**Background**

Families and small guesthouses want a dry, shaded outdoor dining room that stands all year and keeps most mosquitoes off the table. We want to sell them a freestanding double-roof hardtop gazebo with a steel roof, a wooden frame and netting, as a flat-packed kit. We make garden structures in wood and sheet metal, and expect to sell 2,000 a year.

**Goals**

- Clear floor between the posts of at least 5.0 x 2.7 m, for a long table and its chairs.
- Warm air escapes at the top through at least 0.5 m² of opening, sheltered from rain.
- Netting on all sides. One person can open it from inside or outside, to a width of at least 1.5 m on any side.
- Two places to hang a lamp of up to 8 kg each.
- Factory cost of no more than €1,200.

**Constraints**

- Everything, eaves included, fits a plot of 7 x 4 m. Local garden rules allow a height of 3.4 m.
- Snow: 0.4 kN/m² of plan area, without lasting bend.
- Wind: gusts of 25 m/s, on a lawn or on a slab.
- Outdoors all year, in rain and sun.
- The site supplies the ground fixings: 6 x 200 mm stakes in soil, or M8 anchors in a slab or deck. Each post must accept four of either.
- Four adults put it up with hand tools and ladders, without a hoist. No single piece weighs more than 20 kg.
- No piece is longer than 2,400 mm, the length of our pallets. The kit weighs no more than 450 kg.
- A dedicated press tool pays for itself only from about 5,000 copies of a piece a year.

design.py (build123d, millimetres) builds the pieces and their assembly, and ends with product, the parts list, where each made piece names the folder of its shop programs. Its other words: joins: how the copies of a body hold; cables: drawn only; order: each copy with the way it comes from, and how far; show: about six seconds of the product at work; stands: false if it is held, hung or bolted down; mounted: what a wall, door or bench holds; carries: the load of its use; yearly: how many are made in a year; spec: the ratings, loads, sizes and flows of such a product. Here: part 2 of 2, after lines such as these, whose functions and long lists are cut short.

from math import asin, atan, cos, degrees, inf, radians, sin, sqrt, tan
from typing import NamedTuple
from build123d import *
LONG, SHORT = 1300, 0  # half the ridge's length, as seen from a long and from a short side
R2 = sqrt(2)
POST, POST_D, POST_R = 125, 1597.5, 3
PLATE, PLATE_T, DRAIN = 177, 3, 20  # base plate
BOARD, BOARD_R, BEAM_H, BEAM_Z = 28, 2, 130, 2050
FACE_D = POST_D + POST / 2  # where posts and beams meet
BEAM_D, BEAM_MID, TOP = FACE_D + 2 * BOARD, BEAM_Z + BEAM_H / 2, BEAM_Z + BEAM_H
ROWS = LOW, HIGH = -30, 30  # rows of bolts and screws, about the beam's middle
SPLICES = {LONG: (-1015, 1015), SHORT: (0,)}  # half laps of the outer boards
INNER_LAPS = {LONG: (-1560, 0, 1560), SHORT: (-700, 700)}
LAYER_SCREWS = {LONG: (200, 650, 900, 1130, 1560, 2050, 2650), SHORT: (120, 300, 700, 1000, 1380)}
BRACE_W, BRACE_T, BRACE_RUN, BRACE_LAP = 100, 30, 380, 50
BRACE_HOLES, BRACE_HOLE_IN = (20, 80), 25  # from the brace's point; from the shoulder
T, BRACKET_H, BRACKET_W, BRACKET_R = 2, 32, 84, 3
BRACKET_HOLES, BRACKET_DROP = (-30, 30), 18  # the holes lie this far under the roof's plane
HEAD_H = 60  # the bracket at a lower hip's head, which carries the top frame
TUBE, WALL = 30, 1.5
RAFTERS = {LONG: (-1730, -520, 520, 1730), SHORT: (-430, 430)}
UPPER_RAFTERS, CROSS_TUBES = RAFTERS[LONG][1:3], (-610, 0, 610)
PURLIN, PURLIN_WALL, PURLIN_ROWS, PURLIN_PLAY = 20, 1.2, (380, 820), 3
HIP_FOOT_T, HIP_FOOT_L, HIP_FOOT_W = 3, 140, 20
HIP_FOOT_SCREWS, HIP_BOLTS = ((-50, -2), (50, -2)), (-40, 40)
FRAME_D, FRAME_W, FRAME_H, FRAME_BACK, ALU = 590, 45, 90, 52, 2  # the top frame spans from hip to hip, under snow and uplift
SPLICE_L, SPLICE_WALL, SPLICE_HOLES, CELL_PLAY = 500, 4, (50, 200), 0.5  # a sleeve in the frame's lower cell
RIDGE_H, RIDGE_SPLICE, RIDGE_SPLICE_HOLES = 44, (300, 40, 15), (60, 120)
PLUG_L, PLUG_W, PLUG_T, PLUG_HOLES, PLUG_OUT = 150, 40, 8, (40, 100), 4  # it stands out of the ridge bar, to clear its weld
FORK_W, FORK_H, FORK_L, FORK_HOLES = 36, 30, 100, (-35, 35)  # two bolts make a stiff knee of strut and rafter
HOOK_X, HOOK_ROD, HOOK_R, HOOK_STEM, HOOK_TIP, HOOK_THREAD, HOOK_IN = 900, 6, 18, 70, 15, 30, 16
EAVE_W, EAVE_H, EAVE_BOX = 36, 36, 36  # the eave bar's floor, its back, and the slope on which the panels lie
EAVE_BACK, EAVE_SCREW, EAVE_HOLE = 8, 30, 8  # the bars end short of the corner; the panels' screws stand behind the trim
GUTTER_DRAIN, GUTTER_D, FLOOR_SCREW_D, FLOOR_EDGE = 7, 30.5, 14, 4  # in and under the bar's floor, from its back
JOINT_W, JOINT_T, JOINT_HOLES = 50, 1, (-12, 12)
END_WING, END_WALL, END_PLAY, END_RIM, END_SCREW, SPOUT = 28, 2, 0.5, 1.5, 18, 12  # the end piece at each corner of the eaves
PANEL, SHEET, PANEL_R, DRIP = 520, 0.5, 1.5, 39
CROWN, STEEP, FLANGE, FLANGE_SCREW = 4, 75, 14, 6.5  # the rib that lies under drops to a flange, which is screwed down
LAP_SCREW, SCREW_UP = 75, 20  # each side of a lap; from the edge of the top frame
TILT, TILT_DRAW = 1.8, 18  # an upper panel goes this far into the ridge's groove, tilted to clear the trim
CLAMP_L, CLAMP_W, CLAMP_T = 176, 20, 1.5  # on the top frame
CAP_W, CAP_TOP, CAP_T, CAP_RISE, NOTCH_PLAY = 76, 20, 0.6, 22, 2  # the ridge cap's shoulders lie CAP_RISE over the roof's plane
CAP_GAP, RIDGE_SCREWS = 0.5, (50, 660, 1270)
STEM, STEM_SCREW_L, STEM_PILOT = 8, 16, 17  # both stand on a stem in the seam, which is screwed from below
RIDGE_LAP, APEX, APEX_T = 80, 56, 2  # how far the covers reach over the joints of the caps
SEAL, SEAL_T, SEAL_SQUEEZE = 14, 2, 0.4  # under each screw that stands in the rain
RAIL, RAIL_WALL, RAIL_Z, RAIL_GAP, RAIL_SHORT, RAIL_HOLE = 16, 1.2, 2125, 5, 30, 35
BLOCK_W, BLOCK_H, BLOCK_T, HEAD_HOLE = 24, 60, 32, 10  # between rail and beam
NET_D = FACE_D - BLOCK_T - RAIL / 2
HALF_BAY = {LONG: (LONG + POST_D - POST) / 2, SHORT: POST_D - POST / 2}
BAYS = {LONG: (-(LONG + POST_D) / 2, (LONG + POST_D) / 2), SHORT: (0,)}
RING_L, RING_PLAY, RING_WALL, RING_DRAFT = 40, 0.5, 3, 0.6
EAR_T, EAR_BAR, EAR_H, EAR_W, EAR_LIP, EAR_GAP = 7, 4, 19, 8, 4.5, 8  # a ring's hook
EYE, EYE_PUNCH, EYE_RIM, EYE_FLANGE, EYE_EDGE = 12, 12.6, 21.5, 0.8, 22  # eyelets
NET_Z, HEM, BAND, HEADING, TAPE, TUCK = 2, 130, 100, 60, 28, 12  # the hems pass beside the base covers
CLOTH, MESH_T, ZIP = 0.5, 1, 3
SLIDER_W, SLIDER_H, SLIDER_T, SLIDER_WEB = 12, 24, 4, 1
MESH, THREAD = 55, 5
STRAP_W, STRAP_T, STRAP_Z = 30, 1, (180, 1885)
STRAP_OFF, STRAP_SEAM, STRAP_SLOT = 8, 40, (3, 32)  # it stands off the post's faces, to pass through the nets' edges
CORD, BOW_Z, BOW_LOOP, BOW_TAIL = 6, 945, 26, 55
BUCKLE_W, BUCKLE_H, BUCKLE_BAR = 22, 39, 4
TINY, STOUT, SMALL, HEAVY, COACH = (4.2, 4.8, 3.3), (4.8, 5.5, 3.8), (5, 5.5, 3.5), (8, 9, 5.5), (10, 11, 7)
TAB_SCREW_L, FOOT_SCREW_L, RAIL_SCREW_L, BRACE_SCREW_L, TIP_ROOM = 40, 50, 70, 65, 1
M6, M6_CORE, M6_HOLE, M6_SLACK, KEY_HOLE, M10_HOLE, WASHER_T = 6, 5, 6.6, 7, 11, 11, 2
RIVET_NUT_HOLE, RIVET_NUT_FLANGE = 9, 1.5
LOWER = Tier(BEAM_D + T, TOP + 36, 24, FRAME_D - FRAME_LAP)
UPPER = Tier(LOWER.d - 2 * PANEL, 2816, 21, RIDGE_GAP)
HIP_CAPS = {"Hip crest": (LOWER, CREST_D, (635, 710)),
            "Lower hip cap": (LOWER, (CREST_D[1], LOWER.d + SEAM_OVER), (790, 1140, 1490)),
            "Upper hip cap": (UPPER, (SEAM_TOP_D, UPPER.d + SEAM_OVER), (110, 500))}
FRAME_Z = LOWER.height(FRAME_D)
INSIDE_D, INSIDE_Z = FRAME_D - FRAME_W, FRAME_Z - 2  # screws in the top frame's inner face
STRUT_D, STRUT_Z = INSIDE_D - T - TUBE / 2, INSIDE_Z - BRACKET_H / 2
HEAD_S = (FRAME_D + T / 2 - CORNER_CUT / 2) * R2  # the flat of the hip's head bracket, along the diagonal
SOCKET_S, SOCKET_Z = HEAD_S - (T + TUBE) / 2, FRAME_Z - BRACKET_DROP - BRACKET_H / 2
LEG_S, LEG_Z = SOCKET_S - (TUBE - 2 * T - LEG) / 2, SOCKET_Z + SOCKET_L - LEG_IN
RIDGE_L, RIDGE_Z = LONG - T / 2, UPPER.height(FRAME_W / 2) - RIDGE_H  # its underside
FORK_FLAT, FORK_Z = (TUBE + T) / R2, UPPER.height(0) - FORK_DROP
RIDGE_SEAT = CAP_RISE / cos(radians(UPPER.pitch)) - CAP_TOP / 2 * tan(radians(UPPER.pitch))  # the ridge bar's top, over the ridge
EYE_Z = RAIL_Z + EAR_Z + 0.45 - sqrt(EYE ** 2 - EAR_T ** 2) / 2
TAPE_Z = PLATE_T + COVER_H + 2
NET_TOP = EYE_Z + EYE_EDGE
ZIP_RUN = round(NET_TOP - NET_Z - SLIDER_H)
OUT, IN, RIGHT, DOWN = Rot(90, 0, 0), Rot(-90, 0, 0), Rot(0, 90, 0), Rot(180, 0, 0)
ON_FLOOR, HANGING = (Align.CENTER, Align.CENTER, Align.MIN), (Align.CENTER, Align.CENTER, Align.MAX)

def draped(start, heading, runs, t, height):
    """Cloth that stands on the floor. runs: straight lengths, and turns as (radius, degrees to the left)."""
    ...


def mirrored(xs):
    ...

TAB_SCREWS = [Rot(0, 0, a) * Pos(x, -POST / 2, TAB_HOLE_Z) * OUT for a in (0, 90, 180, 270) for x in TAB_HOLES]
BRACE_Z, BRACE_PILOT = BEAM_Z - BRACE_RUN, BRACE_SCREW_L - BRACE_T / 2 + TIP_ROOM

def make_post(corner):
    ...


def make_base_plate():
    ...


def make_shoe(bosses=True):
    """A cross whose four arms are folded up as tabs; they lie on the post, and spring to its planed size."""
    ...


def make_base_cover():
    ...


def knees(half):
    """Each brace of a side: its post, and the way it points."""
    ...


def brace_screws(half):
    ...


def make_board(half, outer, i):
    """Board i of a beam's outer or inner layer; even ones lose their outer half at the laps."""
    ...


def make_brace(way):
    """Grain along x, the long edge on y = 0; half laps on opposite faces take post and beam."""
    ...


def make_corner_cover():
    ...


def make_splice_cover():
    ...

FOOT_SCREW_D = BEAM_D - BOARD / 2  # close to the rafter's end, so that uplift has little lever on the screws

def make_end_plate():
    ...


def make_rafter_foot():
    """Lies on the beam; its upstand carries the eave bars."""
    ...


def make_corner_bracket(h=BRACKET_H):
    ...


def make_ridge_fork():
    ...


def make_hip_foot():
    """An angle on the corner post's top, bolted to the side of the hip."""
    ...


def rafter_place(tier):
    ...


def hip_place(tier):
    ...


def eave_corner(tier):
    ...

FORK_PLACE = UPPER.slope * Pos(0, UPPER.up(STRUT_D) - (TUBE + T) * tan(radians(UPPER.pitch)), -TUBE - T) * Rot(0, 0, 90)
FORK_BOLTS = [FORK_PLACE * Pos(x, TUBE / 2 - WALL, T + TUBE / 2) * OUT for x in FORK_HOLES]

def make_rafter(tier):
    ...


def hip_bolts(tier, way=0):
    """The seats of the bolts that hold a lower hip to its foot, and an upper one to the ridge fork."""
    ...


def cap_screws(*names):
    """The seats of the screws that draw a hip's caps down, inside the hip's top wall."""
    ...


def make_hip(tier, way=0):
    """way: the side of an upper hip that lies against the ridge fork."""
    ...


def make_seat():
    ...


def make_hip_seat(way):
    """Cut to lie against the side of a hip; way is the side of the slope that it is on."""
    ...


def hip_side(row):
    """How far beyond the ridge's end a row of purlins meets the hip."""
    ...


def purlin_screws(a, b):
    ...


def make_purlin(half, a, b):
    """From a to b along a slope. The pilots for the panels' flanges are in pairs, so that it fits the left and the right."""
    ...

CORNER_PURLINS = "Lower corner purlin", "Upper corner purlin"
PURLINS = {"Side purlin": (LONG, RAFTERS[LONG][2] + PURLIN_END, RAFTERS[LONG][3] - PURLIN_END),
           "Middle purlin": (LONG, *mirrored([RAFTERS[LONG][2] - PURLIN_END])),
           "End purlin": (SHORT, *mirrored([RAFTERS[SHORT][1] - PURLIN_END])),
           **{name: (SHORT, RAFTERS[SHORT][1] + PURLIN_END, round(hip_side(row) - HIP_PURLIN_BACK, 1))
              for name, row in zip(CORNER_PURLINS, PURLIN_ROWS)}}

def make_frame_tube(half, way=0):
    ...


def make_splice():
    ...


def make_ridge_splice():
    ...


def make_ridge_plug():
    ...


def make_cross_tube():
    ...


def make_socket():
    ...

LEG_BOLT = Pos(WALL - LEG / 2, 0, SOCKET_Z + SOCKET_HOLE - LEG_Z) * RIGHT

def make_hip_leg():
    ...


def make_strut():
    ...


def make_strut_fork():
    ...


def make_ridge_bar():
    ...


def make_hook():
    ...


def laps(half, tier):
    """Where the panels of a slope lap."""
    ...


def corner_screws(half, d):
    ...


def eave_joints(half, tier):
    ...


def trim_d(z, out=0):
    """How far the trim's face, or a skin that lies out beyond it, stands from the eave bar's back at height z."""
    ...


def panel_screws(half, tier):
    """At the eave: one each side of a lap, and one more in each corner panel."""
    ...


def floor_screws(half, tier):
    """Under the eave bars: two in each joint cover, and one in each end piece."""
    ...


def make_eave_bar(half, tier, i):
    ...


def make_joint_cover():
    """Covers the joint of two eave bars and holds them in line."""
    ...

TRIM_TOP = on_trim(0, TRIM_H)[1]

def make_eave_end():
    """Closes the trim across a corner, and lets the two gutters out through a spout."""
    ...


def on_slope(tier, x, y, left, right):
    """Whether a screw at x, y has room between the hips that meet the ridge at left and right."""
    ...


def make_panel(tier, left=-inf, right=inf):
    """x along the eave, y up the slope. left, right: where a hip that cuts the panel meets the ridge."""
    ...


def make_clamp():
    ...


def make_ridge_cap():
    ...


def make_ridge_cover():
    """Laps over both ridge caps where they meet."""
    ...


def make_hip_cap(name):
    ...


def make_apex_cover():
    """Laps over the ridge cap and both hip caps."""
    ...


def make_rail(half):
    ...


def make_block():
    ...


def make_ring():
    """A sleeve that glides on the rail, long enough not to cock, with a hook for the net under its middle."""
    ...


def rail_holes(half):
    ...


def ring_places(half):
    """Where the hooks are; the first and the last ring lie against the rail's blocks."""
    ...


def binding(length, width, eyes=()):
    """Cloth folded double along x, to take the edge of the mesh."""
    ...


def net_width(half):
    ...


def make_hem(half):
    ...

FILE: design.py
def make_heading(half):
    return binding(net_width(half), HEADING, [(x - BAND, EYE_EDGE) for x in ring_places(half)[1:]])

def make_zip_band():
    return binding(NET_TOP - NET_Z, BAND - ZIP, [(EYE_EDGE, ring_places(LONG)[0] - ZIP)])


def make_edge_tape():
    """Binds the mesh, lies in a loose pleat that gives the net its ease, and ends in a hem with slots for the straps."""
    r = (MESH_T + CLOTH) / 2
    left, right, pleat = (r, 180), (r, -180), TUCK - 2 * CLOTH
    with BuildPart() as tape:
        add(draped((-TAPE, -r), (1, 0), [TUCK, left, pleat, right, pleat, left, pleat, right, TAPE - 4 * CLOTH, left, TUCK + pleat],
                   CLOTH, NET_TOP - TAPE_Z))
        with BuildSketch(Plane.XZ):
            with Locations(*[(-STRAP_OFF - STRAP_SLOT[0] / 2, z - TAPE_Z) for z in STRAP_Z]):
                SlotOverall(sum(STRAP_SLOT), STRAP_SLOT[0], 90)
        extrude(amount=-TAPE, mode=Mode.SUBTRACT)
    return tape.part


def make_eyelet():
    """As set, with its washer."""
    grip = MESH_T + 2 * CLOTH
    with BuildPart() as eyelet:
        Cylinder(EYE_RIM / 2, grip + 2 * EYE_FLANGE)
        Cylinder(EYE_RIM, grip, mode=Mode.SUBTRACT)
        Cylinder(EYE_PUNCH / 2, grip)
        Hole(EYE / 2)
    return eyelet.part


def make_netting(half):
    w, h = net_width(half) + 2 * TUCK, NET_TOP - HEADING - NET_Z - HEM + 2 * TUCK
    columns, rows, r = round(w / MESH), round(h / MESH), MESH / 2 - THREAD / R2
    step_x, step_y = (w / 2 - THREAD) / columns, (h / 2 - THREAD) / rows
    meshes = [Wire.make_polygon([(i * step_x + u * r, j * step_y + v * r) for u, v in ((1, 0), (0, -1), (-1, 0), (0, 1))
                                 if abs(i + u) <= columns and abs(j + v) <= rows])
              for i in range(-columns, columns + 1) for j in range(-rows, rows + 1) if (i + columns + j + rows) % 2]
    with BuildPart() as netting:
        extrude(Face(Wire.make_rect(w, h), meshes), MESH_T, dir=(0, 0, 1), clean=False)
    return netting.part


def make_zip():
    with BuildPart() as chain:
        with Locations((ZIP, 0)):
            Box(ZIP - SLIDER_WEB / 2, MESH_T + 2 * CLOTH, NET_TOP - NET_Z, align=(Align.MAX, Align.CENTER, Align.MIN))
    return chain.part


def make_slider():
    """It has a plate and a pull on each face of the net, and a web between the chains."""
    with BuildPart() as slider:
        with BuildSketch(Plane.XZ.offset(MESH_T / 2 + CLOTH)):
            RectangleRounded(SLIDER_W, SLIDER_H, SLIDER_T, align=(Align.CENTER, Align.MIN))
        extrude(amount=SLIDER_T)
        with BuildSketch(Plane.XZ.offset(MESH_T / 2 + CLOTH + SLIDER_T)):
            with Locations((0, SLIDER_H / 2)):
                SlotOverall(SLIDER_H, 2 * SLIDER_T, 90)
        extrude(amount=2 * MESH_T)
        mirror(about=Plane.XZ)
        Box(SLIDER_WEB, MESH_T + 2 * CLOTH, SLIDER_H, align=ON_FLOOR)
    return slider.part


def make_strap():
    """From the end that is sewn back round the buckle, round the post, through the buckle and back as a tail to pull on."""
    a, loop, grip = POST / 2 + STRAP_OFF + STRAP_T / 2, (BUCKLE_BAR + STRAP_T) / 2, BUCKLE_W / 2 - BUCKLE_BAR
    r = POST_R + STRAP_OFF * (2 + R2) + STRAP_T / 2  # it touches the post's corners
    front, corner = a - r - grip, (r, -90)
    runs = [STRAP_SEAM, (loop, 180), front, *[corner, 2 * (a - r)] * 3, corner, front, (loop, 180), front, (r + 2 * loop, 90), TUCK / 2]
    return draped((-grip - STRAP_SEAM, -a - 2 * loop), (1, 0), runs, STRAP_T, STRAP_W)


def make_buckle():
    with BuildPart() as buckle:
        with BuildSketch():
            RectangleRounded(BUCKLE_W, BUCKLE_H, BUCKLE_BAR)
            with GridLocations(BUCKLE_W - 3 * BUCKLE_BAR, 0, 2, 1):
                RectangleRounded(BUCKLE_BAR, STRAP_SLOT[1], 1, mode=Mode.SUBTRACT)
        extrude(amount=BUCKLE_BAR)
    return buckle.part


# ---- Bought fasteners ----

def make_screw(d, length, head, height):
    """A pan-head screw that cuts its own thread."""
    with BuildPart() as screw:
        Cylinder(d / 2, length, align=HANGING)
        chamfer(screw.edges().sort_by(Axis.Z)[0], 0.4 * d)
        Cylinder(head / 2, height, align=ON_FLOOR)
        chamfer(screw.edges().sort_by(Axis.Z)[-1], height / 3)
    return screw.part


def make_coach_screw(d, length, flats, height):
    with BuildPart() as screw:
        add(make_bolt(d, length, flats, height))
        chamfer(screw.edges().sort_by(Axis.Z)[0], 0.4 * d)
    return screw.part


def make_socket_bolt(d, length, head, height):
    with BuildPart() as bolt:
        Cylinder(d / 2, length, align=HANGING)
        Cylinder(head / 2, height, align=ON_FLOOR)
        with BuildSketch(Plane.XY.offset(height)):
            RegularPolygon(head / 4, 6, major_radius=False)
        extrude(amount=-height / 2, mode=Mode.SUBTRACT)
    return bolt.part


def make_wood_screw(d, length):
    with BuildPart() as screw:
        Cylinder(d / 2, length, align=HANGING)
        chamfer(screw.edges().sort_by(Axis.Z)[0], 0.4 * d)
        Cone(d / 2, d, d / 2, align=HANGING)
    return screw.part


def make_bolt(d, length, flats, height):
    with BuildPart() as bolt:
        with BuildSketch():
            RegularPolygon(flats / 2, 6, major_radius=False)
        extrude(amount=height)
        Cylinder(d / 2, length, align=HANGING)
    return bolt.part


def make_nut(d, flats, height, collar=0):
    with BuildPart() as nut:
        with BuildSketch():
            RegularPolygon(flats / 2, 6, major_radius=False)
        extrude(amount=height)
        Cylinder(0.47 * flats, height + collar, align=ON_FLOOR)
        Hole(d / 2)
    return nut.part


def make_washer(bore, outside, t):
    with BuildPart() as washer:
        Cylinder(outside / 2, t, align=ON_FLOOR)
        Hole(bore / 2)
    return washer.part


def make_rivet_nut():
    """As set: its body fills the hole."""
    with BuildPart() as nut:
        Cylinder(6.5, RIVET_NUT_FLANGE, align=ON_FLOOR)
        Cylinder(RIVET_NUT_HOLE / 2, 14, align=HANGING)
        with Locations((0, 0, RIVET_NUT_FLANGE)):
            CounterBoreHole(M6 / 2, 3.6, 9)
    return nut.part


# ---- The pieces: name, what it is, how it is drawn ----

def made(material, finish):
    return {"material": material, "finish": finish}


WOOD, DARK = made("cedar", "teak"), "#38342f paint"  # the cedar takes a teak-coloured oil stain
STEEL, PRESSED, ALUMINIUM = (made(metal, DARK) for metal in ("mild steel S235", "steel DC01", "aluminium 6063-T6"))
ROOFING, PLASTIC = made("galvanised steel DX51D", "#736e66 paint"), made("PP", "black plastic")
ASA, BARE = made("ASA", "#736e66 plastic"), made(ALUMINIUM["material"], "aluminium")
FABRIC, ZINC = made("fabric", "#8b8375 fabric"), made("cold-heading steel C10C", "zinc steel")
ACETAL, STAINLESS = made("acetal (POM)", "black plastic"), {"material": "stainless steel 304"}  # cedar eats zinc
ZIPPER = {"bought": "open-end coil zip No. 5, with double-pull slider", "material": "PA6", "finish": "black plastic"}
NETTING = {"bought": "polyester insect netting, cut from the roll", "material": "fabric", "finish": "black fabric"}


def wood_screw(name, make, d, length, *head):
    thread = {"male": True, "d": d, "pitch": -0.45 * d, "from": [0, 0, 0], "to": [0, 0, -length]}
    return {"bought": f"{name} {d} x {length}", "finish": "stainless steel", "threads": [thread], **STAINLESS}, make, d, length, *head


BOARDS = {f"{layer} {side} beam {place}": (half, layer == "Outer", i)
          for layer, cuts in (("Outer", SPLICES), ("Inner", INNER_LAPS)) for side, half in (("long", LONG), ("short", SHORT))
          for i, place in enumerate("ABCD"[:len(cuts[half]) + 1])}
EAVES = {f"{level} {side} eave bar {place}": (half, tier, i)
         for level, tier in (("Lower", LOWER), ("Upper", UPPER)) for side, half in (("long", LONG), ("short", SHORT))
         for i, place in enumerate("ABCDE"[:len(eave_joints(half, tier)) + 1])}

PANELS = {"Lower left corner panel": (LOWER, 3.5 * PANEL), "Lower left outer panel": (LOWER, 2.5 * PANEL),
          "Lower left inner panel": (LOWER, 1.5 * PANEL), "Lower middle panel": (LOWER,),
          "Lower right inner panel": (LOWER, -inf, -0.5 * PANEL), "Lower right outer panel": (LOWER, -inf, -1.5 * PANEL),
          "Lower right corner panel": (LOWER, -inf, -2.5 * PANEL),
          "Upper left corner panel": (UPPER, 1.5 * PANEL), "Upper left panel": (UPPER, PANEL / 2),
          "Upper middle panel": (UPPER,), "Upper end panel": (UPPER, PANEL / 2, PANEL / 2),
          "Upper right panel": (UPPER, -inf, PANEL / 2), "Upper right corner panel": (UPPER, -inf, -0.5 * PANEL)}
NET = {LONG: "Side", SHORT: "End"}

PIECES = {
    "Corner post": (WOOD, make_post, True), "Middle post": (WOOD, make_post, False),
    "Base plate": (PRESSED, make_base_plate), "Post shoe": (PRESSED, make_shoe),
    "Base cover": (PLASTIC, make_base_cover),
    **{name: (WOOD, make_board, *sizes) for name, sizes in BOARDS.items()},
    "Left brace": (WOOD, make_brace, -1), "Right brace": (WOOD, make_brace, 1),
    "Corner cover": (PRESSED, make_corner_cover), "Splice cover": (PRESSED, make_splice_cover),
    "End plate": (PRESSED, make_end_plate), "Rafter foot": (PRESSED, make_rafter_foot),
    "Corner bracket": (PRESSED, make_corner_bracket), "Ridge fork": (PRESSED, make_ridge_fork),
    "Head bracket": (PRESSED, make_corner_bracket, HEAD_H), "Hip foot": (PRESSED, make_hip_foot),
    "Lower rafter": (STEEL, make_rafter, LOWER), "Upper rafter": (STEEL, make_rafter, UPPER),
    "Lower hip": (STEEL, make_hip, LOWER),
    "Left upper hip": (STEEL, make_hip, UPPER, 1), "Right upper hip": (STEEL, make_hip, UPPER, -1),
    "Purlin seat": (STEEL, make_seat), "Left hip seat": (STEEL, make_hip_seat, -1), "Right hip seat": (STEEL, make_hip_seat, 1),

    **{name: (STEEL, make_purlin, *sizes) for name, sizes in PURLINS.items()},
    "Left frame tube": (ALUMINIUM, make_frame_tube, LONG, -1), "Right frame tube": (ALUMINIUM, make_frame_tube, LONG, 1),
    "End frame tube": (ALUMINIUM, make_frame_tube, SHORT), "Ridge bar": (ALUMINIUM, make_ridge_bar),
    "Splice": (BARE, make_splice), "Ridge splice": (dict(BARE, material="aluminium 6082-T6"), make_ridge_splice),
    "Ridge plug": (STEEL, make_ridge_plug), "Cross tube": (STEEL, make_cross_tube),
    "Socket": (STEEL, make_socket), "Hip leg": (STEEL, make_hip_leg),
    "Strut": (STEEL, make_strut), "Strut fork": (STEEL, make_strut_fork), "Hook": (ZINC, make_hook),
    **{name: (ALUMINIUM, make_eave_bar, *sizes) for name, sizes in EAVES.items()},
    "Joint cover": (PRESSED, make_joint_cover), "Eave end": (dict(ASA, finish="#38342f plastic"), make_eave_end),
    **{name: (ROOFING, make_panel, *sizes) for name, sizes in PANELS.items()},
    "Panel clamp": (dict(PRESSED, finish=ROOFING["finish"]), make_clamp),
    **{name: (dict(ALUMINIUM, finish=ROOFING["finish"]), make_hip_cap, name) for name in HIP_CAPS},
    "Ridge cap": (ROOFING, make_ridge_cap), "Ridge cover": (ROOFING, make_ridge_cover), "Apex cover": (ASA, make_apex_cover),
    **{f"{net} {name}": (kind, make, half) for half, net in NET.items() for name, kind, make in (
        ("rail", STEEL, make_rail), ("hem", FABRIC, make_hem), ("heading", FABRIC, make_heading), ("netting", NETTING, make_netting))},
    "Rail block": (WOOD, make_block), "Curtain ring": (ACETAL, make_ring),
    "Zip band": (FABRIC, make_zip_band), "Edge tape": (FABRIC, make_edge_tape), "Tie strap": (FABRIC, make_strap),
    "Zip": (ZIPPER, make_zip), "Zip slider": (ZIPPER, make_slider),
    "Buckle": ({"bought": "ladder-lock buckle 30 mm", "material": "acetal (POM)", "finish": "black plastic"}, make_buckle),
    "Eyelet": ({"bought": "brass curtain grommet, 12 mm bore, set with its washer", "material": "brass", "finish": "brass"}, make_eyelet),
    **{name: wood_screw("pan-head wood screw", make_screw, SMALL[0], length, 9.5, 3.7)
       for name, length in (("Bracket screw", TAB_SCREW_L), ("Foot screw", FOOT_SCREW_L), ("Rail screw", RAIL_SCREW_L))},
    "Brace screw": wood_screw("washer-head wood screw", make_screw, HEAVY[0], BRACE_SCREW_L, 20, 4),
    "Splice screw": wood_screw("washer-head wood screw", make_screw, HEAVY[0], 55, 20, 4),
    "Coach screw": wood_screw("hexagon coach screw DIN 571", make_coach_screw, COACH[0], 100, 17, 7),
    **{name: ({"bought": f"TAPPING {TINY[0]}x{length}", **STAINLESS}, make_screw, TINY[0], length, 8, 3.5)
       for name, length in (("Cover screw", 9.5), ("Flange screw", 9.5), ("Cap screw", STEM_SCREW_L))},
    "Purlin screw": ({"bought": "TAPPING 4.8x13", **STAINLESS}, make_screw, STOUT[0], 13, 9.1, 4),
    **{name: ({"bought": "ISO7380 M6x16", **STAINLESS}, make_socket_bolt, M6, 16, 10.5, 3.3) for name in ("Frame screw", "Roofing screw")},
    "Beam screw": ({"bought": "WOOD 5x50", **STAINLESS}, make_wood_screw, 5, 50),
    "Post bolt": ({"bought": "ISO4017 M10x200", **STAINLESS}, make_bolt, 10, 200, 16, 6.4),
    "Post nut": ({"bought": "ISO7040 M10"}, make_nut, 10, 16, 8.4, 3),
    "Washer": ({"bought": "ISO7089 M10", **STAINLESS}, make_washer, 10.5, 20, WASHER_T),
    "Frame bolt": ({"bought": "ISO4762 M6x16", "material": "zinc steel", "finish": "zinc steel"},  # class 8.8, plated
                   make_socket_bolt, 6, 16, 10, 6),
    "Frame nut": ({"bought": "ISO7040 M6"}, make_nut, 6, 10, 5.2, 1.8),
    "Hook nut": ({"bought": "ISO4032 M6"}, make_nut, 6, 10, 5.2),
    "Sealing washer": ({"bought": "rubber washer 6 x 14 x 2", "material": "rubber EPDM", "finish": "black rubber"},
                       make_washer, M6, SEAL, SEAL_T),
    "Rivet nut": ({"bought": "blind rivet nut M6, flat head, sheet 0.5-3, steel", "material": "zinc steel", "finish": "zinc steel",
                   "threads": [{"male": False, "d": 6, "pitch": 1, "from": [0, 0, -7.5], "to": [0, 0, -14]}]}, make_rivet_nut),
}


def make_piece(name):
    _, make, *sizes = PIECES[name]
    return make(*sizes)


# ---- Erection: every copy's place, in the order in which it goes in ----

SIDES = [(LONG, Pos()), (SHORT, Pos(LONG, 0) * Rot(0, 0, 90)), (LONG, Rot(0, 0, 180)), (SHORT, Pos(-LONG, 0) * Rot(0, 0, 270))]
LONG_SIDES = [side for half, side in SIDES if half]
HIPS = [side * Pos(half, 0) * Rot(0, 0, -45) for half, side in SIDES]  # x runs out along the diagonal
PLACES, JOINS, ORDER, TYING, CORDS = {}, [], [], [], []
MOVES = {"bodies": {"frame": []}, "joints": [], "slings": [], "bends": []}


def seen_from(place, way):
    return [round(c, 4) for c in (place * Pos(way)).position - place.position]


def put(piece, places, way=(0, 0, 1), travel=60, steps=ORDER):
    """Adds copies that don't touch each other. Each comes from way, in its own axes."""
    names, batches = [], {}
    for place in places:
        PLACES.setdefault(piece, []).append(place)
        names.append(f"{piece}-{len(PLACES[piece])}")
        batches.setdefault(tuple(seen_from(place, way)), []).append(names[-1])
    steps += [{"put": batch, "from": direction, "travel": travel} for direction, batch in batches.items()]
    return names


def put_group(steps, way=(0, 0, 1), travel=150, into=ORDER, path=None):
    name = f"group {len(ORDER)}"
    ORDER.append({"group": name, "steps": steps})
    into.append({"put": ["@" + name], **({"path": path} if path else {"from": way, "travel": travel})})


def weld(steps, piece, places, onto, way=(0, 0, 1)):
    """MIG welds, made in a jig before the powder coat."""
    names = put(piece, places, way, steps=steps)
    JOINS.extend([name, onto, "weld"] for name in names)
    return names[0]


def screws(piece, place, xs, turn=Pos(), steps=ORDER):
    put(piece, [place * Pos(x, 0) * turn for x in xs], travel=PIECES[piece][3] + 5, steps=steps)


def bolts(seats, grip):
    put("Frame bolt", seats)
    put("Frame nut", [seat * Pos(0, 0, -grip) * DOWN for seat in seats], travel=15)


def sealed_screws(seats):
    put("Sealing washer", seats, travel=20)
    put("Roofing screw", [seat * Pos(0, 0, SEAL_T - SEAL_SQUEEZE) for seat in seats], travel=25)


def nearest(pieces, place):
    """The copy of these pieces that is nearest to a place."""
    return min(((p.position - place.position).length, f"{n}-{k + 1}") for n in pieces for k, p in enumerate(PLACES[n]))[1]


def raise_posts():
    corners = [side * Pos(half + POST_D, -POST_D) for half, side in SIDES]
    middles = [side * Pos(0, -POST_D) for side in LONG_SIDES]
    feet = corners + middles
    plates = []
    for foot in feet:
        steps = []
        plates += put("Base plate", [foot], steps=steps)
        weld(steps, "Post shoe", [foot], plates[-1])
        put_group(steps)
    posts = put("Corner post", corners) + put("Middle post", middles)
    put("Bracket screw", [foot * p * Pos(0, 0, T) for foot in feet for p in TAB_SCREWS])
    covers = put("Base cover", [foot * Pos(0, 0, PLATE_T) for foot in feet], travel=TOP)
    JOINS.extend([cover, plate, "rests"] for cover, plate in zip(covers, plates))
    return list(zip(posts, feet))


def hang_beams():
    for half, side in SIDES:
        beam, steps = side * Pos(0, -FACE_D - BOARD, BEAM_MID), []
        for name, (_, outer, i) in sorted(((n, b) for n, b in BOARDS.items() if b[0] == half), key=lambda b: (b[1][1], b[1][2] % 2)):
            put(name, [beam * Pos(0, BOARD / 2 - outer * BOARD)], (0, -1, 0), steps=steps)
        put("Splice cover", [beam * Pos(x, 0) for x in SPLICES[half]], (0, 0, -1), 2 * BEAM_H, steps)
        for z in ROWS:
            screws("Beam screw", beam * Pos(0, BOARD, z), mirrored(LAYER_SCREWS[half]), IN, steps)
            screws("Splice screw", beam * Pos(0, -BOARD - T, z), SPLICES[half], OUT, steps)
        put_group(steps, seen_from(side, (0, -1, 0)))
    corner = BEAM_D + T / 2
    put("Corner cover", [side * Pos(half + corner, -corner, BEAM_MID) for half, side in SIDES], (1, -1, 0))
    for half, side in SIDES:
        def at(x, z):
            return side * Pos(x, -BEAM_D - (T if x else 0), BEAM_MID + z) * OUT
        end = half + POST_D
        bolts = [(-end, LOW), (end, HIGH)] + [(0, z) for z in ROWS if half]
        nuts = [side * Pos(x, POST / 2 - POST_D, BEAM_MID + z) * IN for x, z in bolts]
        put("Washer", [at(*b) for b in bolts] + nuts)
        put("Post bolt", [at(*b) * Pos(0, 0, WASHER_T) for b in bolts], travel=230)
        put("Post nut", [p * Pos(0, 0, WASHER_T) for p in nuts])
        put("Coach screw", [at(-end, HIGH), at(end, LOW)], travel=110)
    for half, side in SIDES:
        face = side * Pos(0, -FACE_D)
        for x, way in knees(half):
            middle = face * Pos(x, 0) * Rot(0, 0, 90 - 90 * way) * Pos((POST + BRACE_RUN) / 2, 0, BRACE_Z + BRACE_RUN / 2)
            put("Right brace" if way > 0 else "Left brace", [middle * OUT * Rot(0, 0, 45)], (-1 / R2, -1 / R2, 0))
        put("Brace screw", [face * Pos(x + way * (POST / 2 - BRACE_HOLE_IN), -BRACE_T / 2, BRACE_Z + z) * OUT
                            for x, way in knees(half) for z in BRACE_HOLES], travel=BRACE_SCREW_L + 5)
        screws("Brace screw", face * Pos(0, BRACE_T / 2, BEAM_Z + BRACE_HOLE_IN), brace_screws(half), IN)


def frame_lower_roof():
    """The hips are bolted to their feet; the top frame goes in between their heads side by side, and then each rafter."""
    posts = [hip * Pos(POST_D * R2, 0, TOP) for hip in HIPS]
    put("Hip foot", posts)
    put("Coach screw", [post * Pos(x, y, HIP_FOOT_T) for post in posts for x, y in HIP_FOOT_SCREWS], travel=110)
    frame, head = Pos(0, -FRAME_D, FRAME_Z), Pos(HEAD_S, 0, FRAME_Z - BRACKET_DROP)
    for k, hip in enumerate(HIPS):
        steps = []
        [rafter] = put("Lower hip", [hip * hip_place(LOWER)[0]], steps=steps)
        bracket = weld(steps, "Head bracket", [hip * head], rafter, (-1, 0, 0))
        weld(steps, "Socket", [hip * Pos(SOCKET_S, 0, SOCKET_Z)], bracket, (-1, 0, 0))
        weld(steps, "Corner bracket", [hip * Pos(eave_corner(LOWER), 0, LOWER.z - BRACKET_DROP)], rafter, (1, 0, 0))
        for name, way, (half, side) in ("Right hip seat", 1, SIDES[k]), ("Left hip seat", -1, SIDES[(k + 1) % 4]):
            weld(steps, name, [side * LOWER.slope * Pos(way * (half + hip_side(row)), row) for row in PURLIN_ROWS], rafter, (-way, 0, 0))
        put_group(steps)
        bolts([hip * p for p in hip_bolts(LOWER)], WALL + HIP_FOOT_T)
    for half, side in SIDES:
        if half:
            steps, floor = [], side * frame * Pos(0, FRAME_W / 2, -FRAME_H)
            put("Splice", [floor * Pos(0, 0, ALU)], steps=steps)
            put("Left frame tube", [side * frame], (-1, 0, 0), SPLICE_L, steps)
            put("Right frame tube", [side * frame], (1, 0, 0), SPLICE_L, steps)
            screws("Frame screw", floor, mirrored(SPLICE_HOLES), DOWN, steps)
            put_group(steps, travel=250)
        else:
            put("End frame tube", [side * frame], travel=250)
        screws("Frame screw", side * frame * Pos(0, -T, -BRACKET_DROP), corner_screws(half, FRAME_D + T / 2), OUT)
    for x in CROSS_TUBES:
        steps, plates = [], [Pos(x, 0) * side * Pos(0, T - INSIDE_D, INSIDE_Z) for side in LONG_SIDES]
        [tube] = put("Cross tube", [Pos(x, 0, INSIDE_Z) * Rot(0, 0, 90)], steps=steps)
        weld(steps, "End plate", [p * OUT for p in plates], tube)
        put_group(steps)
        put("Frame screw", [p * Pos(dx, 0) * IN for p in plates for dx in BRACKET_HOLES])
    for line in [side * Pos(x, 0) for half, side in SIDES for x in RAFTERS[half]]:
        steps = []
        [rafter] = put("Lower rafter", [line * rafter_place(LOWER)[0]], steps=steps)
        weld(steps, "Rafter foot", [line * Pos(0, -BEAM_D, TOP)], rafter, (0, -1, 0))
        weld(steps, "End plate", [line * Pos(0, -FRAME_D - T, FRAME_Z - BRACKET_DROP) * IN], rafter)
        weld(steps, "Purlin seat", [line * LOWER.slope * Pos(0, row) * Rot(0, 0, turn) * Pos(TUBE / 2, 0)
                                    for turn in (0, 180) for row in PURLIN_ROWS], rafter, (1, 0, 0))
        put_group(steps)
        screws("Frame screw", line * frame * Pos(0, -T, -BRACKET_DROP), BRACKET_HOLES, OUT)
        screws("Foot screw", line * Pos(0, -FOOT_SCREW_D, TOP + T), BRACKET_HOLES)

def frame_upper_roof():
    struts = [side * Pos(x, 0) for side in LONG_SIDES for x in UPPER_RAFTERS]
    for line in struts:
        steps, plate = [], line * Pos(0, T - INSIDE_D, INSIDE_Z)
        [strut] = put("Strut", [line * Pos(0, -STRUT_D, STRUT_Z)], steps=steps)
        weld(steps, "End plate", [plate * OUT], strut)
        weld(steps, "Strut fork", [line * FORK_PLACE * Pos(0, T + (TUBE - FORK_W) / 2)], strut)
        put_group(steps)
        screws("Frame screw", plate, BRACKET_HOLES, IN)
    head = Pos(0, -FRAME_W / 2 - T, RIDGE_Z + RIDGE_H - BRACKET_DROP)
    for line in struts:
        steps = []
        [rafter] = put("Upper rafter", [line * rafter_place(UPPER)[0]], steps=steps)
        weld(steps, "End plate", [line * head * IN, line * Pos(0, T - UPPER.d, UPPER.z - BRACKET_DROP) * OUT], rafter)
        put_group(steps)
    bolts([line * p for line in struts for p in FORK_BOLTS], WALL + T)
    ridge, halves = [], [end * Pos(0, 0, RIDGE_Z) for end in LONG_SIDES]
    put("Ridge splice", [Pos(0, 0, RIDGE_Z + ALU)], steps=ridge)
    for floor in halves:
        [ridge_bar] = put("Ridge bar", [floor], (1, 0, 0), RIDGE_SPLICE[0], ridge)
        screws("Frame screw", floor, RIDGE_SPLICE_HOLES, DOWN, ridge)
        JOINS.append([*put("Rivet nut", [floor * Pos(HOOK_X, 0) * DOWN], steps=ridge), ridge_bar, "crimp"])
    put_group(ridge)
    put("Frame screw", [line * head * Pos(x, 0) * OUT for line in struts for x in BRACKET_HOLES])
    forks = [end * Pos(LONG, 0, FORK_Z) * Rot(0, 0, 180) for end in LONG_SIDES]
    for floor, fork in zip(halves, forks):
        steps = []
        [plug] = put("Ridge plug", [floor * Pos(RIDGE_L, 0, ALU)], steps=steps)
        weld(steps, "Ridge fork", [fork], plug, (-1, 0, 0))
        put_group(steps, seen_from(floor, (1, 0, 0)), 2 * PLUG_L)
        screws("Frame bolt", floor, [RIDGE_L - x for x in PLUG_HOLES], DOWN)
    for hip, (name, way) in zip(HIPS, [("Right upper hip", -1), ("Left upper hip", 1)] * 2):
        steps = []
        [rafter] = put(name, [hip * hip_place(UPPER)[0]], steps=steps)
        weld(steps, "Hip leg", [hip * Pos(LEG_S, 0, LEG_Z)], rafter, (0, 0, -1))
        weld(steps, "Corner bracket", [hip * Pos(eave_corner(UPPER), 0, UPPER.z - BRACKET_DROP)], rafter, (1, 0, 0))
        put_group(steps)
        bolts([hip * p for p in (Pos(LEG_S, 0, LEG_Z) * LEG_BOLT, *hip_bolts(UPPER, way))], WALL + T)
    for floor in halves:  # a hook for a lamp, locked by a nut
        steps = []
        put("Hook", [floor * Pos(HOOK_X, 0, HOOK_IN)], steps=steps)
        put("Hook nut", [floor * Pos(HOOK_X, 0, -RIVET_NUT_FLANGE) * DOWN], (0, 0, -1), steps=steps)
        put_group(steps, (0, 0, -1))


def fit_eaves(tier):
    for half, side in SIDES:
        eave, joints = side * Pos(0, -tier.d, tier.z), eave_joints(half, tier)
        for name in [name for name, sizes in EAVES.items() if sizes[:2] == (half, tier)]:
            put(name, [eave], (0, -1, 0))
        screws("Frame screw", eave * Pos(0, T, -BRACKET_DROP),
               [x + dx for x in joints for dx in BRACKET_HOLES] + corner_screws(half, tier.d - T / 2), IN)
        put("Joint cover", [eave * Pos(x, 0) for x in joints], (0, -1, 0))
        screws("Cover screw", eave * Pos(0, -FLOOR_SCREW_D, -EAVE_H - JOINT_T), floor_screws(half, tier)[:-2], DOWN)
    put("Eave end", [side * Pos(half + tier.d, -tier.d, tier.z + TRIM_TOP) * DOWN for half, side in SIDES], (1 / R2, 1 / R2, 0))
    for half, side in SIDES:
        screws("Cover screw", side * Pos(0, -tier.d - FLOOR_SCREW_D, tier.z - EAVE_H - END_WALL), floor_screws(half, tier)[-2:], DOWN)

def lay_purlins():
    """Each drops into its two seats, and is screwed to them from below."""
    for half, side in SIDES:
        for row, corner in zip(PURLIN_ROWS, CORNER_PURLINS):
            for name in ["Side purlin", "Middle purlin", corner] if half else ["End purlin", corner]:
                drawn_on, a, b = PURLINS[name]
                places = [side * LOWER.slope * Pos(x, row) * Rot(0, 0, 180 * (x < 0)) for x in mirrored([(a + b) / 2 + half - drawn_on])]
                put(name, places)
                put("Purlin screw", [place * p for place in places for p in purlin_screws(a, b)], travel=20)


def lay_panels(tier):
    """From left to right, each over the last one's rib. An upper one is tilted into the ridge's groove and lowered behind
    the trim. A lower one has its flange screwed to each row of purlins, and the next one's rib covers the screws."""
    names = [name for name, sizes in PANELS.items() if sizes[0] is tier]
    way_out = [(0, -TILT_DRAW, 0)] * (tier is UPPER) + [(0, 0, 25), (0, -250, 0)]
    for half, side in SIDES:
        slope, xs = side * tier.slope, laps(half, tier)
        tilt = {"at": list((slope * Pos(0, tier.up(tier.top_d))).position), "axis": seen_from(slope, (1, 0, 0)), "angle": -TILT}
        row = names[:3] + names[3:4] * (len(xs) - 5) + names[4:] if tier is LOWER else \
            names[:2] + names[2:3] * (len(xs) - 3) + names[4:] if half else names[:1] + names[3:4] + names[5:]
        for name, x in zip(row, [xs[0] - PANEL, *xs]):
            ORDER.append({"put": put(name, [slope * Pos(x, 0)], steps=[]), "path": [seen_from(slope, move) for move in way_out],
                          **({"turn": tilt} if tier is UPPER else {})})
            flange = x + PANEL + FLANGE_SCREW
            put("Flange screw", [slope * Pos(flange, y, SHEET) for y in PURLIN_ROWS
                                 if tier is LOWER and on_slope(tier, flange, y, -half, half)], travel=20)
        sealed_screws([slope * Pos(x, -EAVE_SCREW, SHEET) for x in panel_screws(half, tier)])
        clamps = [slope * Pos(x, tier.up(FRAME_D) + SCREW_UP) for x in xs[2:-2] if tier is LOWER]
        put("Panel clamp", clamps, travel=30)
        put("Roofing screw", [clamp * Pos(x, 0, SHEET + CLAMP_T) for clamp in clamps for x in mirrored([LAP_SCREW])], travel=25)


def cap_hips(name):
    for hip in HIPS:
        place = hip * HIP_CAPS[name][0].seam
        ORDER.append({"put": put(name, [place], steps=[]), "path": [seen_from(place, (0, 0, 25)), seen_from(place, (300, 0, 0))]})
        put("Cap screw", [hip * p for p in cap_screws(name)])


def cap_ridge():
    halves = [end * Pos(0, 0, UPPER.height(0)) for end in LONG_SIDES]
    put("Ridge cap", halves)
    put("Ridge cover", halves[:1])
    put("Apex cover", [half * Pos(LONG, 0) for half in halves])
    sealed_screws([half * Pos(x, 0, RIDGE_SEAT + CAP_T + cover) for half in halves for x, cover in zip(RIDGE_SCREWS, (CAP_T, 0, APEX_T))])


def tie_posts(posts):
    """Two straps on each post, each sewn to one net and threaded through the other, and between them a knotted cord."""
    a = (POST + CORD) / 2
    for (post, foot), turn in zip(posts, (0, 90, 180, 90, 0, 0)):
        front = foot * Rot(0, 0, turn)
        buckles = put("Buckle", [front * Pos(0, -POST / 2 - STRAP_OFF - STRAP_T, z) * OUT for z in STRAP_Z], steps=TYING)
        straps = put("Tie strap", [front * Pos(0, 0, z - STRAP_W / 2) for z in STRAP_Z], steps=[])
        TYING.append({"put": straps, "in_place": "threaded"})
        JOINS.extend(j for strap, buckle in zip(straps, buckles) for j in ([strap, post, "tie"], [buckle, strap, "sew"]))
        path = [(Pos(-BOW_TAIL, -a - CORD, -1.5 * BOW_TAIL), (1, 0, 0.4))]
        for dz in BOW_LOOP, -BOW_LOOP:
            path.append((Pos(0, -a - CORD), (1, 0, dz / BOW_TAIL)))
            path += [(Rot(0, 0, 90 * k) * Pos(x, -a, dz), seen_from(Rot(0, 0, 90 * k), (1, 0, 0)))
                     for k in range(5) for x in (CORD - a, a - CORD)][1:-1]
        path += [(Pos(0, -a - CORD), (1, 0, -0.5)), (Pos(BOW_TAIL, -a - CORD, -1.5 * BOW_TAIL), (1, 0, -0.4))]
        CORDS.append({"d": CORD, "finish": FABRIC["finish"], "through": [
            ["frame", list((front * Pos(0, 0, BOW_Z) * p).position), seen_from(front, way)] for p, way in path]})


def hang_bay(half, side, bay):
    """Both nets of a bay are zipped together, and their eyelets are lifted over the hooks."""
    pair = []
    moves = [hang_net(half, side, bay, way, pair) for way in (-1, 1)]
    put_group(pair, path=[[0, 0, EAR_LIP], seen_from(side, (0, 150, 0))])
    return moves[0] | moves[1]


def hang_net(half, side, bay, way, pair):
    """Half a bay: its rail and rings, and the sewn net. If it has joints, gives their values when it is drawn aside."""
    net, name, steps = side * Pos(bay, -NET_D) * Rot(0, 0, 90 - 90 * way), NET[half], []
    [rail] = put(f"{name} rail", [net * Pos(0, 0, RAIL_Z) * Rot(90 - 90 * way, 0, 0)], steps=steps)
    hooks = [side * Pos(bay + way * x, -NET_D) for x in ring_places(half)]
    rings = put("Curtain ring", [p * Pos(0, 0, RAIL_Z) * Plane.YZ.location for p in hooks], steps=[])
    steps.append({"put": rings, "along": rail})
    holes = [side * Pos(bay + way * x, BLOCK_T - FACE_D, RAIL_Z) * IN for x in rail_holes(half)]
    put("Rail block", holes, (0, 0, -1), steps=steps)
    put_group(steps, seen_from(side, (0, 1, 0)))
    put("Rail screw", [p * Pos(0, 0, RAIL_WALL) for p in holes], travel=90)
    steps, edge = [], net * Pos(HALF_BAY[half], 0)
    middle = Pos(BAND + net_width(half) / 2, MESH_T / 2, (NET_Z + HEM + NET_TOP - HEADING) / 2)
    [mesh] = put(f"{name} netting", [net * middle * OUT], steps=steps)
    hem, heading, band, tape = (put(piece, [place], (0, 0, -1), steps=steps)[0] for piece, place in (
        (f"{name} hem", net * Pos(BAND, 0, NET_Z)), (f"{name} heading", net * Pos(BAND, 0, NET_TOP) * DOWN),
        ("Zip band", net * Pos(ZIP, 0, NET_TOP) * RIGHT), ("Edge tape", edge * Pos(0, 0, TAPE_Z))))
    chain, *slider = unit = [put(piece, [net * Pos(0, 0, NET_Z)], steps=[])[0] for piece in ["Zip"] + ["Zip slider"] * (way > 0)]
    steps.append({"put": unit, "from": seen_from(net, (-1, 0, 0)), "travel": 60})
    eyelets = put("Eyelet", [p * Pos(0, 0, EYE_Z) * OUT for p in hooks], steps=steps)
    put_group(steps, seen_from(net, (1, 0, 0)), into=pair)
    straps = [nearest(["Tie strap"], edge * Pos(0, 0, z)) for z in STRAP_Z[::way]]
    seams = [(hem, mesh), (heading, mesh), (chain, band), *((cloth, end) for cloth in (mesh, hem, heading) for end in (band, tape))]
    JOINS.extend([a, b, "sew"] for a, b in seams + [(straps[0], tape)])
    JOINS.extend([eyelet, ring, "linked"] for eyelet, ring in zip(eyelets, rings))
    moving = side is SIDES[0][1] and bay < 0
    JOINS.extend([[eyelets[0], band, "crimp"]] + [[eyelet, heading, "crimp"] for eyelet in eyelets[-1 if moving else 1:]])
    hangers = list(zip(rings, eyelets))
    return draw_aside(half, net, hangers, [band, chain], slider, tape, [mesh, hem, heading], straps, way) if moving else {}


def slide(name, copies, on, place, way, ends, **words):
    MOVES["bodies"][name] = copies
    MOVES["joints"].append({"name": name, "type": "slide", "on": on, "moves": name, "range": ends,
                            "at": list(place.position), "axis": seen_from(place, way), **words})


def draw_aside(half, net, rings, lead, slider, tape, cloth, straps, way):
    """Once the zip is run up, each ring slides until it meets its neighbour, and the cloth gathers toward the post."""
    xs, last = ring_places(half), len(rings) - 1
    names = [f"{'right' if way > 0 else 'left'} ring {k + 1}" for k in range(len(rings))]
    gap = xs[1] - xs[0] - RING_L
    near, far = [0] + [-gap] * last, [(last - k) * gap for k in range(last + 1)]
    for k, name in enumerate(names):
        after = dict(zip(names[k + 1:last], far[k + 1:])) | ({"zip": ZIP_RUN} if k == 0 else {})
        slide(name, [*rings[k]] + (lead if k == 0 else [tape] if k == last else []), "frame",
              net * Pos(xs[k], 0, RAIL_Z), (1, 0, 0), [near[k], far[k]], after=after)
    if slider:
        slide("zip", slider, names[0], net * Pos(0, 0, NET_Z), (0, 0, 1), [0, ZIP_RUN], holds_by=[*slider, lead[1]])
    MOVES["slings"] += [[c, names[last], names[0]] for c in cloth] + [[straps[0], "frame", names[last]]]
    MOVES["bends"] += [[cloth[-1], copy] for copies in (*rings[1:last], slider) for copy in copies] + [[straps[1], tape]]
    return {name: round(0.8 * x) for name, x in zip(names[:last], far)}


POSTS = raise_posts()
hang_beams()
frame_lower_roof()
fit_eaves(LOWER)
frame_upper_roof()
fit_eaves(UPPER)
lay_panels(UPPER)
cap_hips("Upper hip cap")
cap_ridge()
lay_purlins()
lay_panels(LOWER)
cap_hips("Hip crest")
cap_hips("Lower hip cap")
tie_posts(POSTS)
NETS = [hang_bay(half, side, bay) for half, side in SIDES for bay in BAYS[half]]
ORDER += TYING
UNZIP, OPEN = {"zip": ZIP_RUN}, NETS[0]


def copies(name):
    piece = make_piece(name)
    return [place * piece for place in PLACES[name]]


if __name__ == "__main__":
    assembly = Compound(children=[
        *copies("Corner post"),  # Corner post
        *copies("Middle post"),  # Middle post
        *copies("Base plate"),  # Base plate
        *copies("Post shoe"),  # Post shoe
        *copies("Base cover"),  # Base cover
        *copies("Outer long beam A"),  # Outer long beam A
        *copies("Outer long beam B"),  # Outer long beam B
        *copies("Outer long beam C"),  # Outer long beam C
        *copies("Outer short beam A"),  # Outer short beam A
        *copies("Outer short beam B"),  # Outer short beam B
        *copies("Inner long beam A"),  # Inner long beam A
        *copies("Inner long beam B"),  # Inner long beam B
        *copies("Inner long beam C"),  # Inner long beam C
        *copies("Inner long beam D"),  # Inner long beam D
        *copies("Inner short beam A"),  # Inner short beam A
        *copies("Inner short beam B"),  # Inner short beam B
        *copies("Inner short beam C"),  # Inner short beam C
        *copies("Left brace"),  # Left brace
        *copies("Right brace"),  # Right brace
        *copies("Corner cover"),  # Corner cover
        *copies("Splice cover"),  # Splice cover
        *copies("End plate"),  # End plate
        *copies("Rafter foot"),  # Rafter foot
        *copies("Corner bracket"),  # Corner bracket
        *copies("Head bracket"),  # Head bracket
        *copies("Ridge fork"),  # Ridge fork
        *copies("Hip foot"),  # Hip foot
        *copies("Lower rafter"),  # Lower rafter
        *copies("Upper rafter"),  # Upper rafter
        *copies("Lower hip"),  # Lower hip
        *copies("Left upper hip"),  # Left upper hip
        *copies("Right upper hip"),  # Right upper hip
        *copies("Purlin seat"),  # Purlin seat
        *copies("Left hip seat"),  # Left hip seat
        *copies("Right hip seat"),  # Right hip seat
        *copies("Side purlin"),  # Side purlin
        *copies("Middle purlin"),  # Middle purlin
        *copies("End purlin"),  # End purlin
        *copies("Lower corner purlin"),  # Lower corner purlin
        *copies("Upper corner purlin"),  # Upper corner purlin
        *copies("Left frame tube"),  # Left frame tube
        *copies("Right frame tube"),  # Right frame tube
        *copies("End frame tube"),  # End frame tube
        *copies("Ridge bar"),  # Ridge bar
        *copies("Splice"),  # Splice
        *copies("Ridge splice"),  # Ridge splice
        *copies("Ridge plug"),  # Ridge plug
        *copies("Cross tube"),  # Cross tube
        *copies("Socket"),  # Socket
        *copies("Hip leg"),  # Hip leg
        *copies("Strut"),  # Strut
        *copies("Strut fork"),  # Strut fork
        *copies("Hook"),  # Hook
        *copies("Lower long eave bar A"),  # Lower long eave bar A
        *copies("Lower long eave bar B"),  # Lower long eave bar B
        *copies("Lower long eave bar C"),  # Lower long eave bar C
        *copies("Lower long eave bar D"),  # Lower long eave bar D
        *copies("Lower long eave bar E"),  # Lower long eave bar E
        *copies("Lower short eave bar A"),  # Lower short eave bar A
        *copies("Lower short eave bar B"),  # Lower short eave bar B
        *copies("Lower short eave bar C"),  # Lower short eave bar C
        *copies("Upper long eave bar A"),  # Upper long eave bar A
        *copies("Upper long eave bar B"),  # Upper long eave bar B
        *copies("Upper long eave bar C"),  # Upper long eave bar C
        *copies("Upper short eave bar A"),  # Upper short eave bar A
        *copies("Joint cover"),  # Joint cover
        *copies("Eave end"),  # Eave end
        *copies("Lower left corner panel"),  # Lower left corner panel
        *copies("Lower left outer panel"),  # Lower left outer panel
        *copies("Lower left inner panel"),  # Lower left inner panel
        *copies("Lower middle panel"),  # Lower middle panel
        *copies("Lower right inner panel"),  # Lower right inner panel
        *copies("Lower right outer panel"),  # Lower right outer panel
        *copies("Lower right corner panel"),  # Lower right corner panel
        *copies("Upper left corner panel"),  # Upper left corner panel
        *copies("Upper left panel"),  # Upper left panel
        *copies("Upper middle panel"),  # Upper middle panel
        *copies("Upper end panel"),  # Upper end panel
        *copies("Upper right panel"),  # Upper right panel
        *copies("Upper right corner panel"),  # Upper right corner panel
        *copies("Panel clamp"),  # Panel clamp
        *copies("Hip crest"),  # Hip crest
        *copies("Lower hip cap"),  # Lower hip cap
        *copies("Upper hip cap"),  # Upper hip cap
        *copies("Ridge cap"),  # Ridge cap
        *copies("Ridge cover"),  # Ridge cover
        *copies("Apex cover"),  # Apex cover
        *copies("Side rail"),  # Side rail
        *copies("Side hem"),  # Side hem
        *copies("Side heading"),  # Side heading
        *copies("Side netting"),  # Side netting
        *copies("End rail"),  # End rail
        *copies("End hem"),  # End hem
        *copies("End heading"),  # End heading
        *copies("End netting"),  # End netting
        *copies("Rail block"),  # Rail block
        *copies("Curtain ring"),  # Curtain ring
        *copies("Zip band"),  # Zip band
        *copies("Edge tape"),  # Edge tape
        *copies("Tie strap"),  # Tie strap
        *copies("Zip"),  # Zip
        *copies("Zip slider"),  # Zip slider
        *copies("Buckle"),  # Buckle
        *copies("Eyelet"),  # Eyelet
        *copies("Roofing screw"),  # Roofing screw
        *copies("Bracket screw"),  # Bracket screw
        *copies("Foot screw"),  # Foot screw
        *copies("Cover screw"),  # Cover screw
        *copies("Purlin screw"),  # Purlin screw
        *copies("Flange screw"),  # Flange screw
        *copies("Cap screw"),  # Cap screw
        *copies("Rail screw"),  # Rail screw
        *copies("Frame screw"),  # Frame screw
        *copies("Brace screw"),  # Brace screw
        *copies("Splice screw"),  # Splice screw
        *copies("Coach screw"),  # Coach screw
        *copies("Beam screw"),  # Beam screw
        *copies("Post bolt"),  # Post bolt
        *copies("Post nut"),  # Post nut
        *copies("Washer"),  # Washer
        *copies("Frame bolt"),  # Frame bolt
        *copies("Frame nut"),  # Frame nut
        *copies("Hook nut"),  # Hook nut
        *copies("Sealing washer"),  # Sealing washer
        *copies("Rivet nut"),  # Rivet nut
    ])

product = {
    "name": "Double-roof hardtop gazebo, 12 x 20 ft",
    "yearly": 2000,
    "pieces": {name: kind if "bought" in kind else {"folder": name.lower().replace(" ", "_"), **kind}
               for name, (kind, *_) in PIECES.items()},
    "joins": JOINS,
    "order": ORDER,
    **MOVES,
    "cables": CORDS,
    "carries": [{"on": [f"{name}-{k + 1}" for name in PANELS for k in range(len(PLACES[name]))], "newtons": 10000},  # snow
                {"on": ["Hook-1"], "newtons": 100}, {"on": ["Hook-2"], "newtons": 100}],  # a lamp on each
    "spec": {"size": [2 * round(half + LOWER.d + trim_d(TRIM_TOP)) for half in (LONG, SHORT)] + [None]},
    "stands": False, "mounted": [f"Base plate-{k + 1}" for k in range(len(POSTS))],  # anchored to the site
    "show": [{"move": UNZIP, "seconds": 1}, {"move": OPEN, "seconds": 2}, {"move": dict.fromkeys(OPEN, 0), "seconds": 2},
             {"move": dict.fromkeys(UNZIP, 0), "seconds": 1}],
}
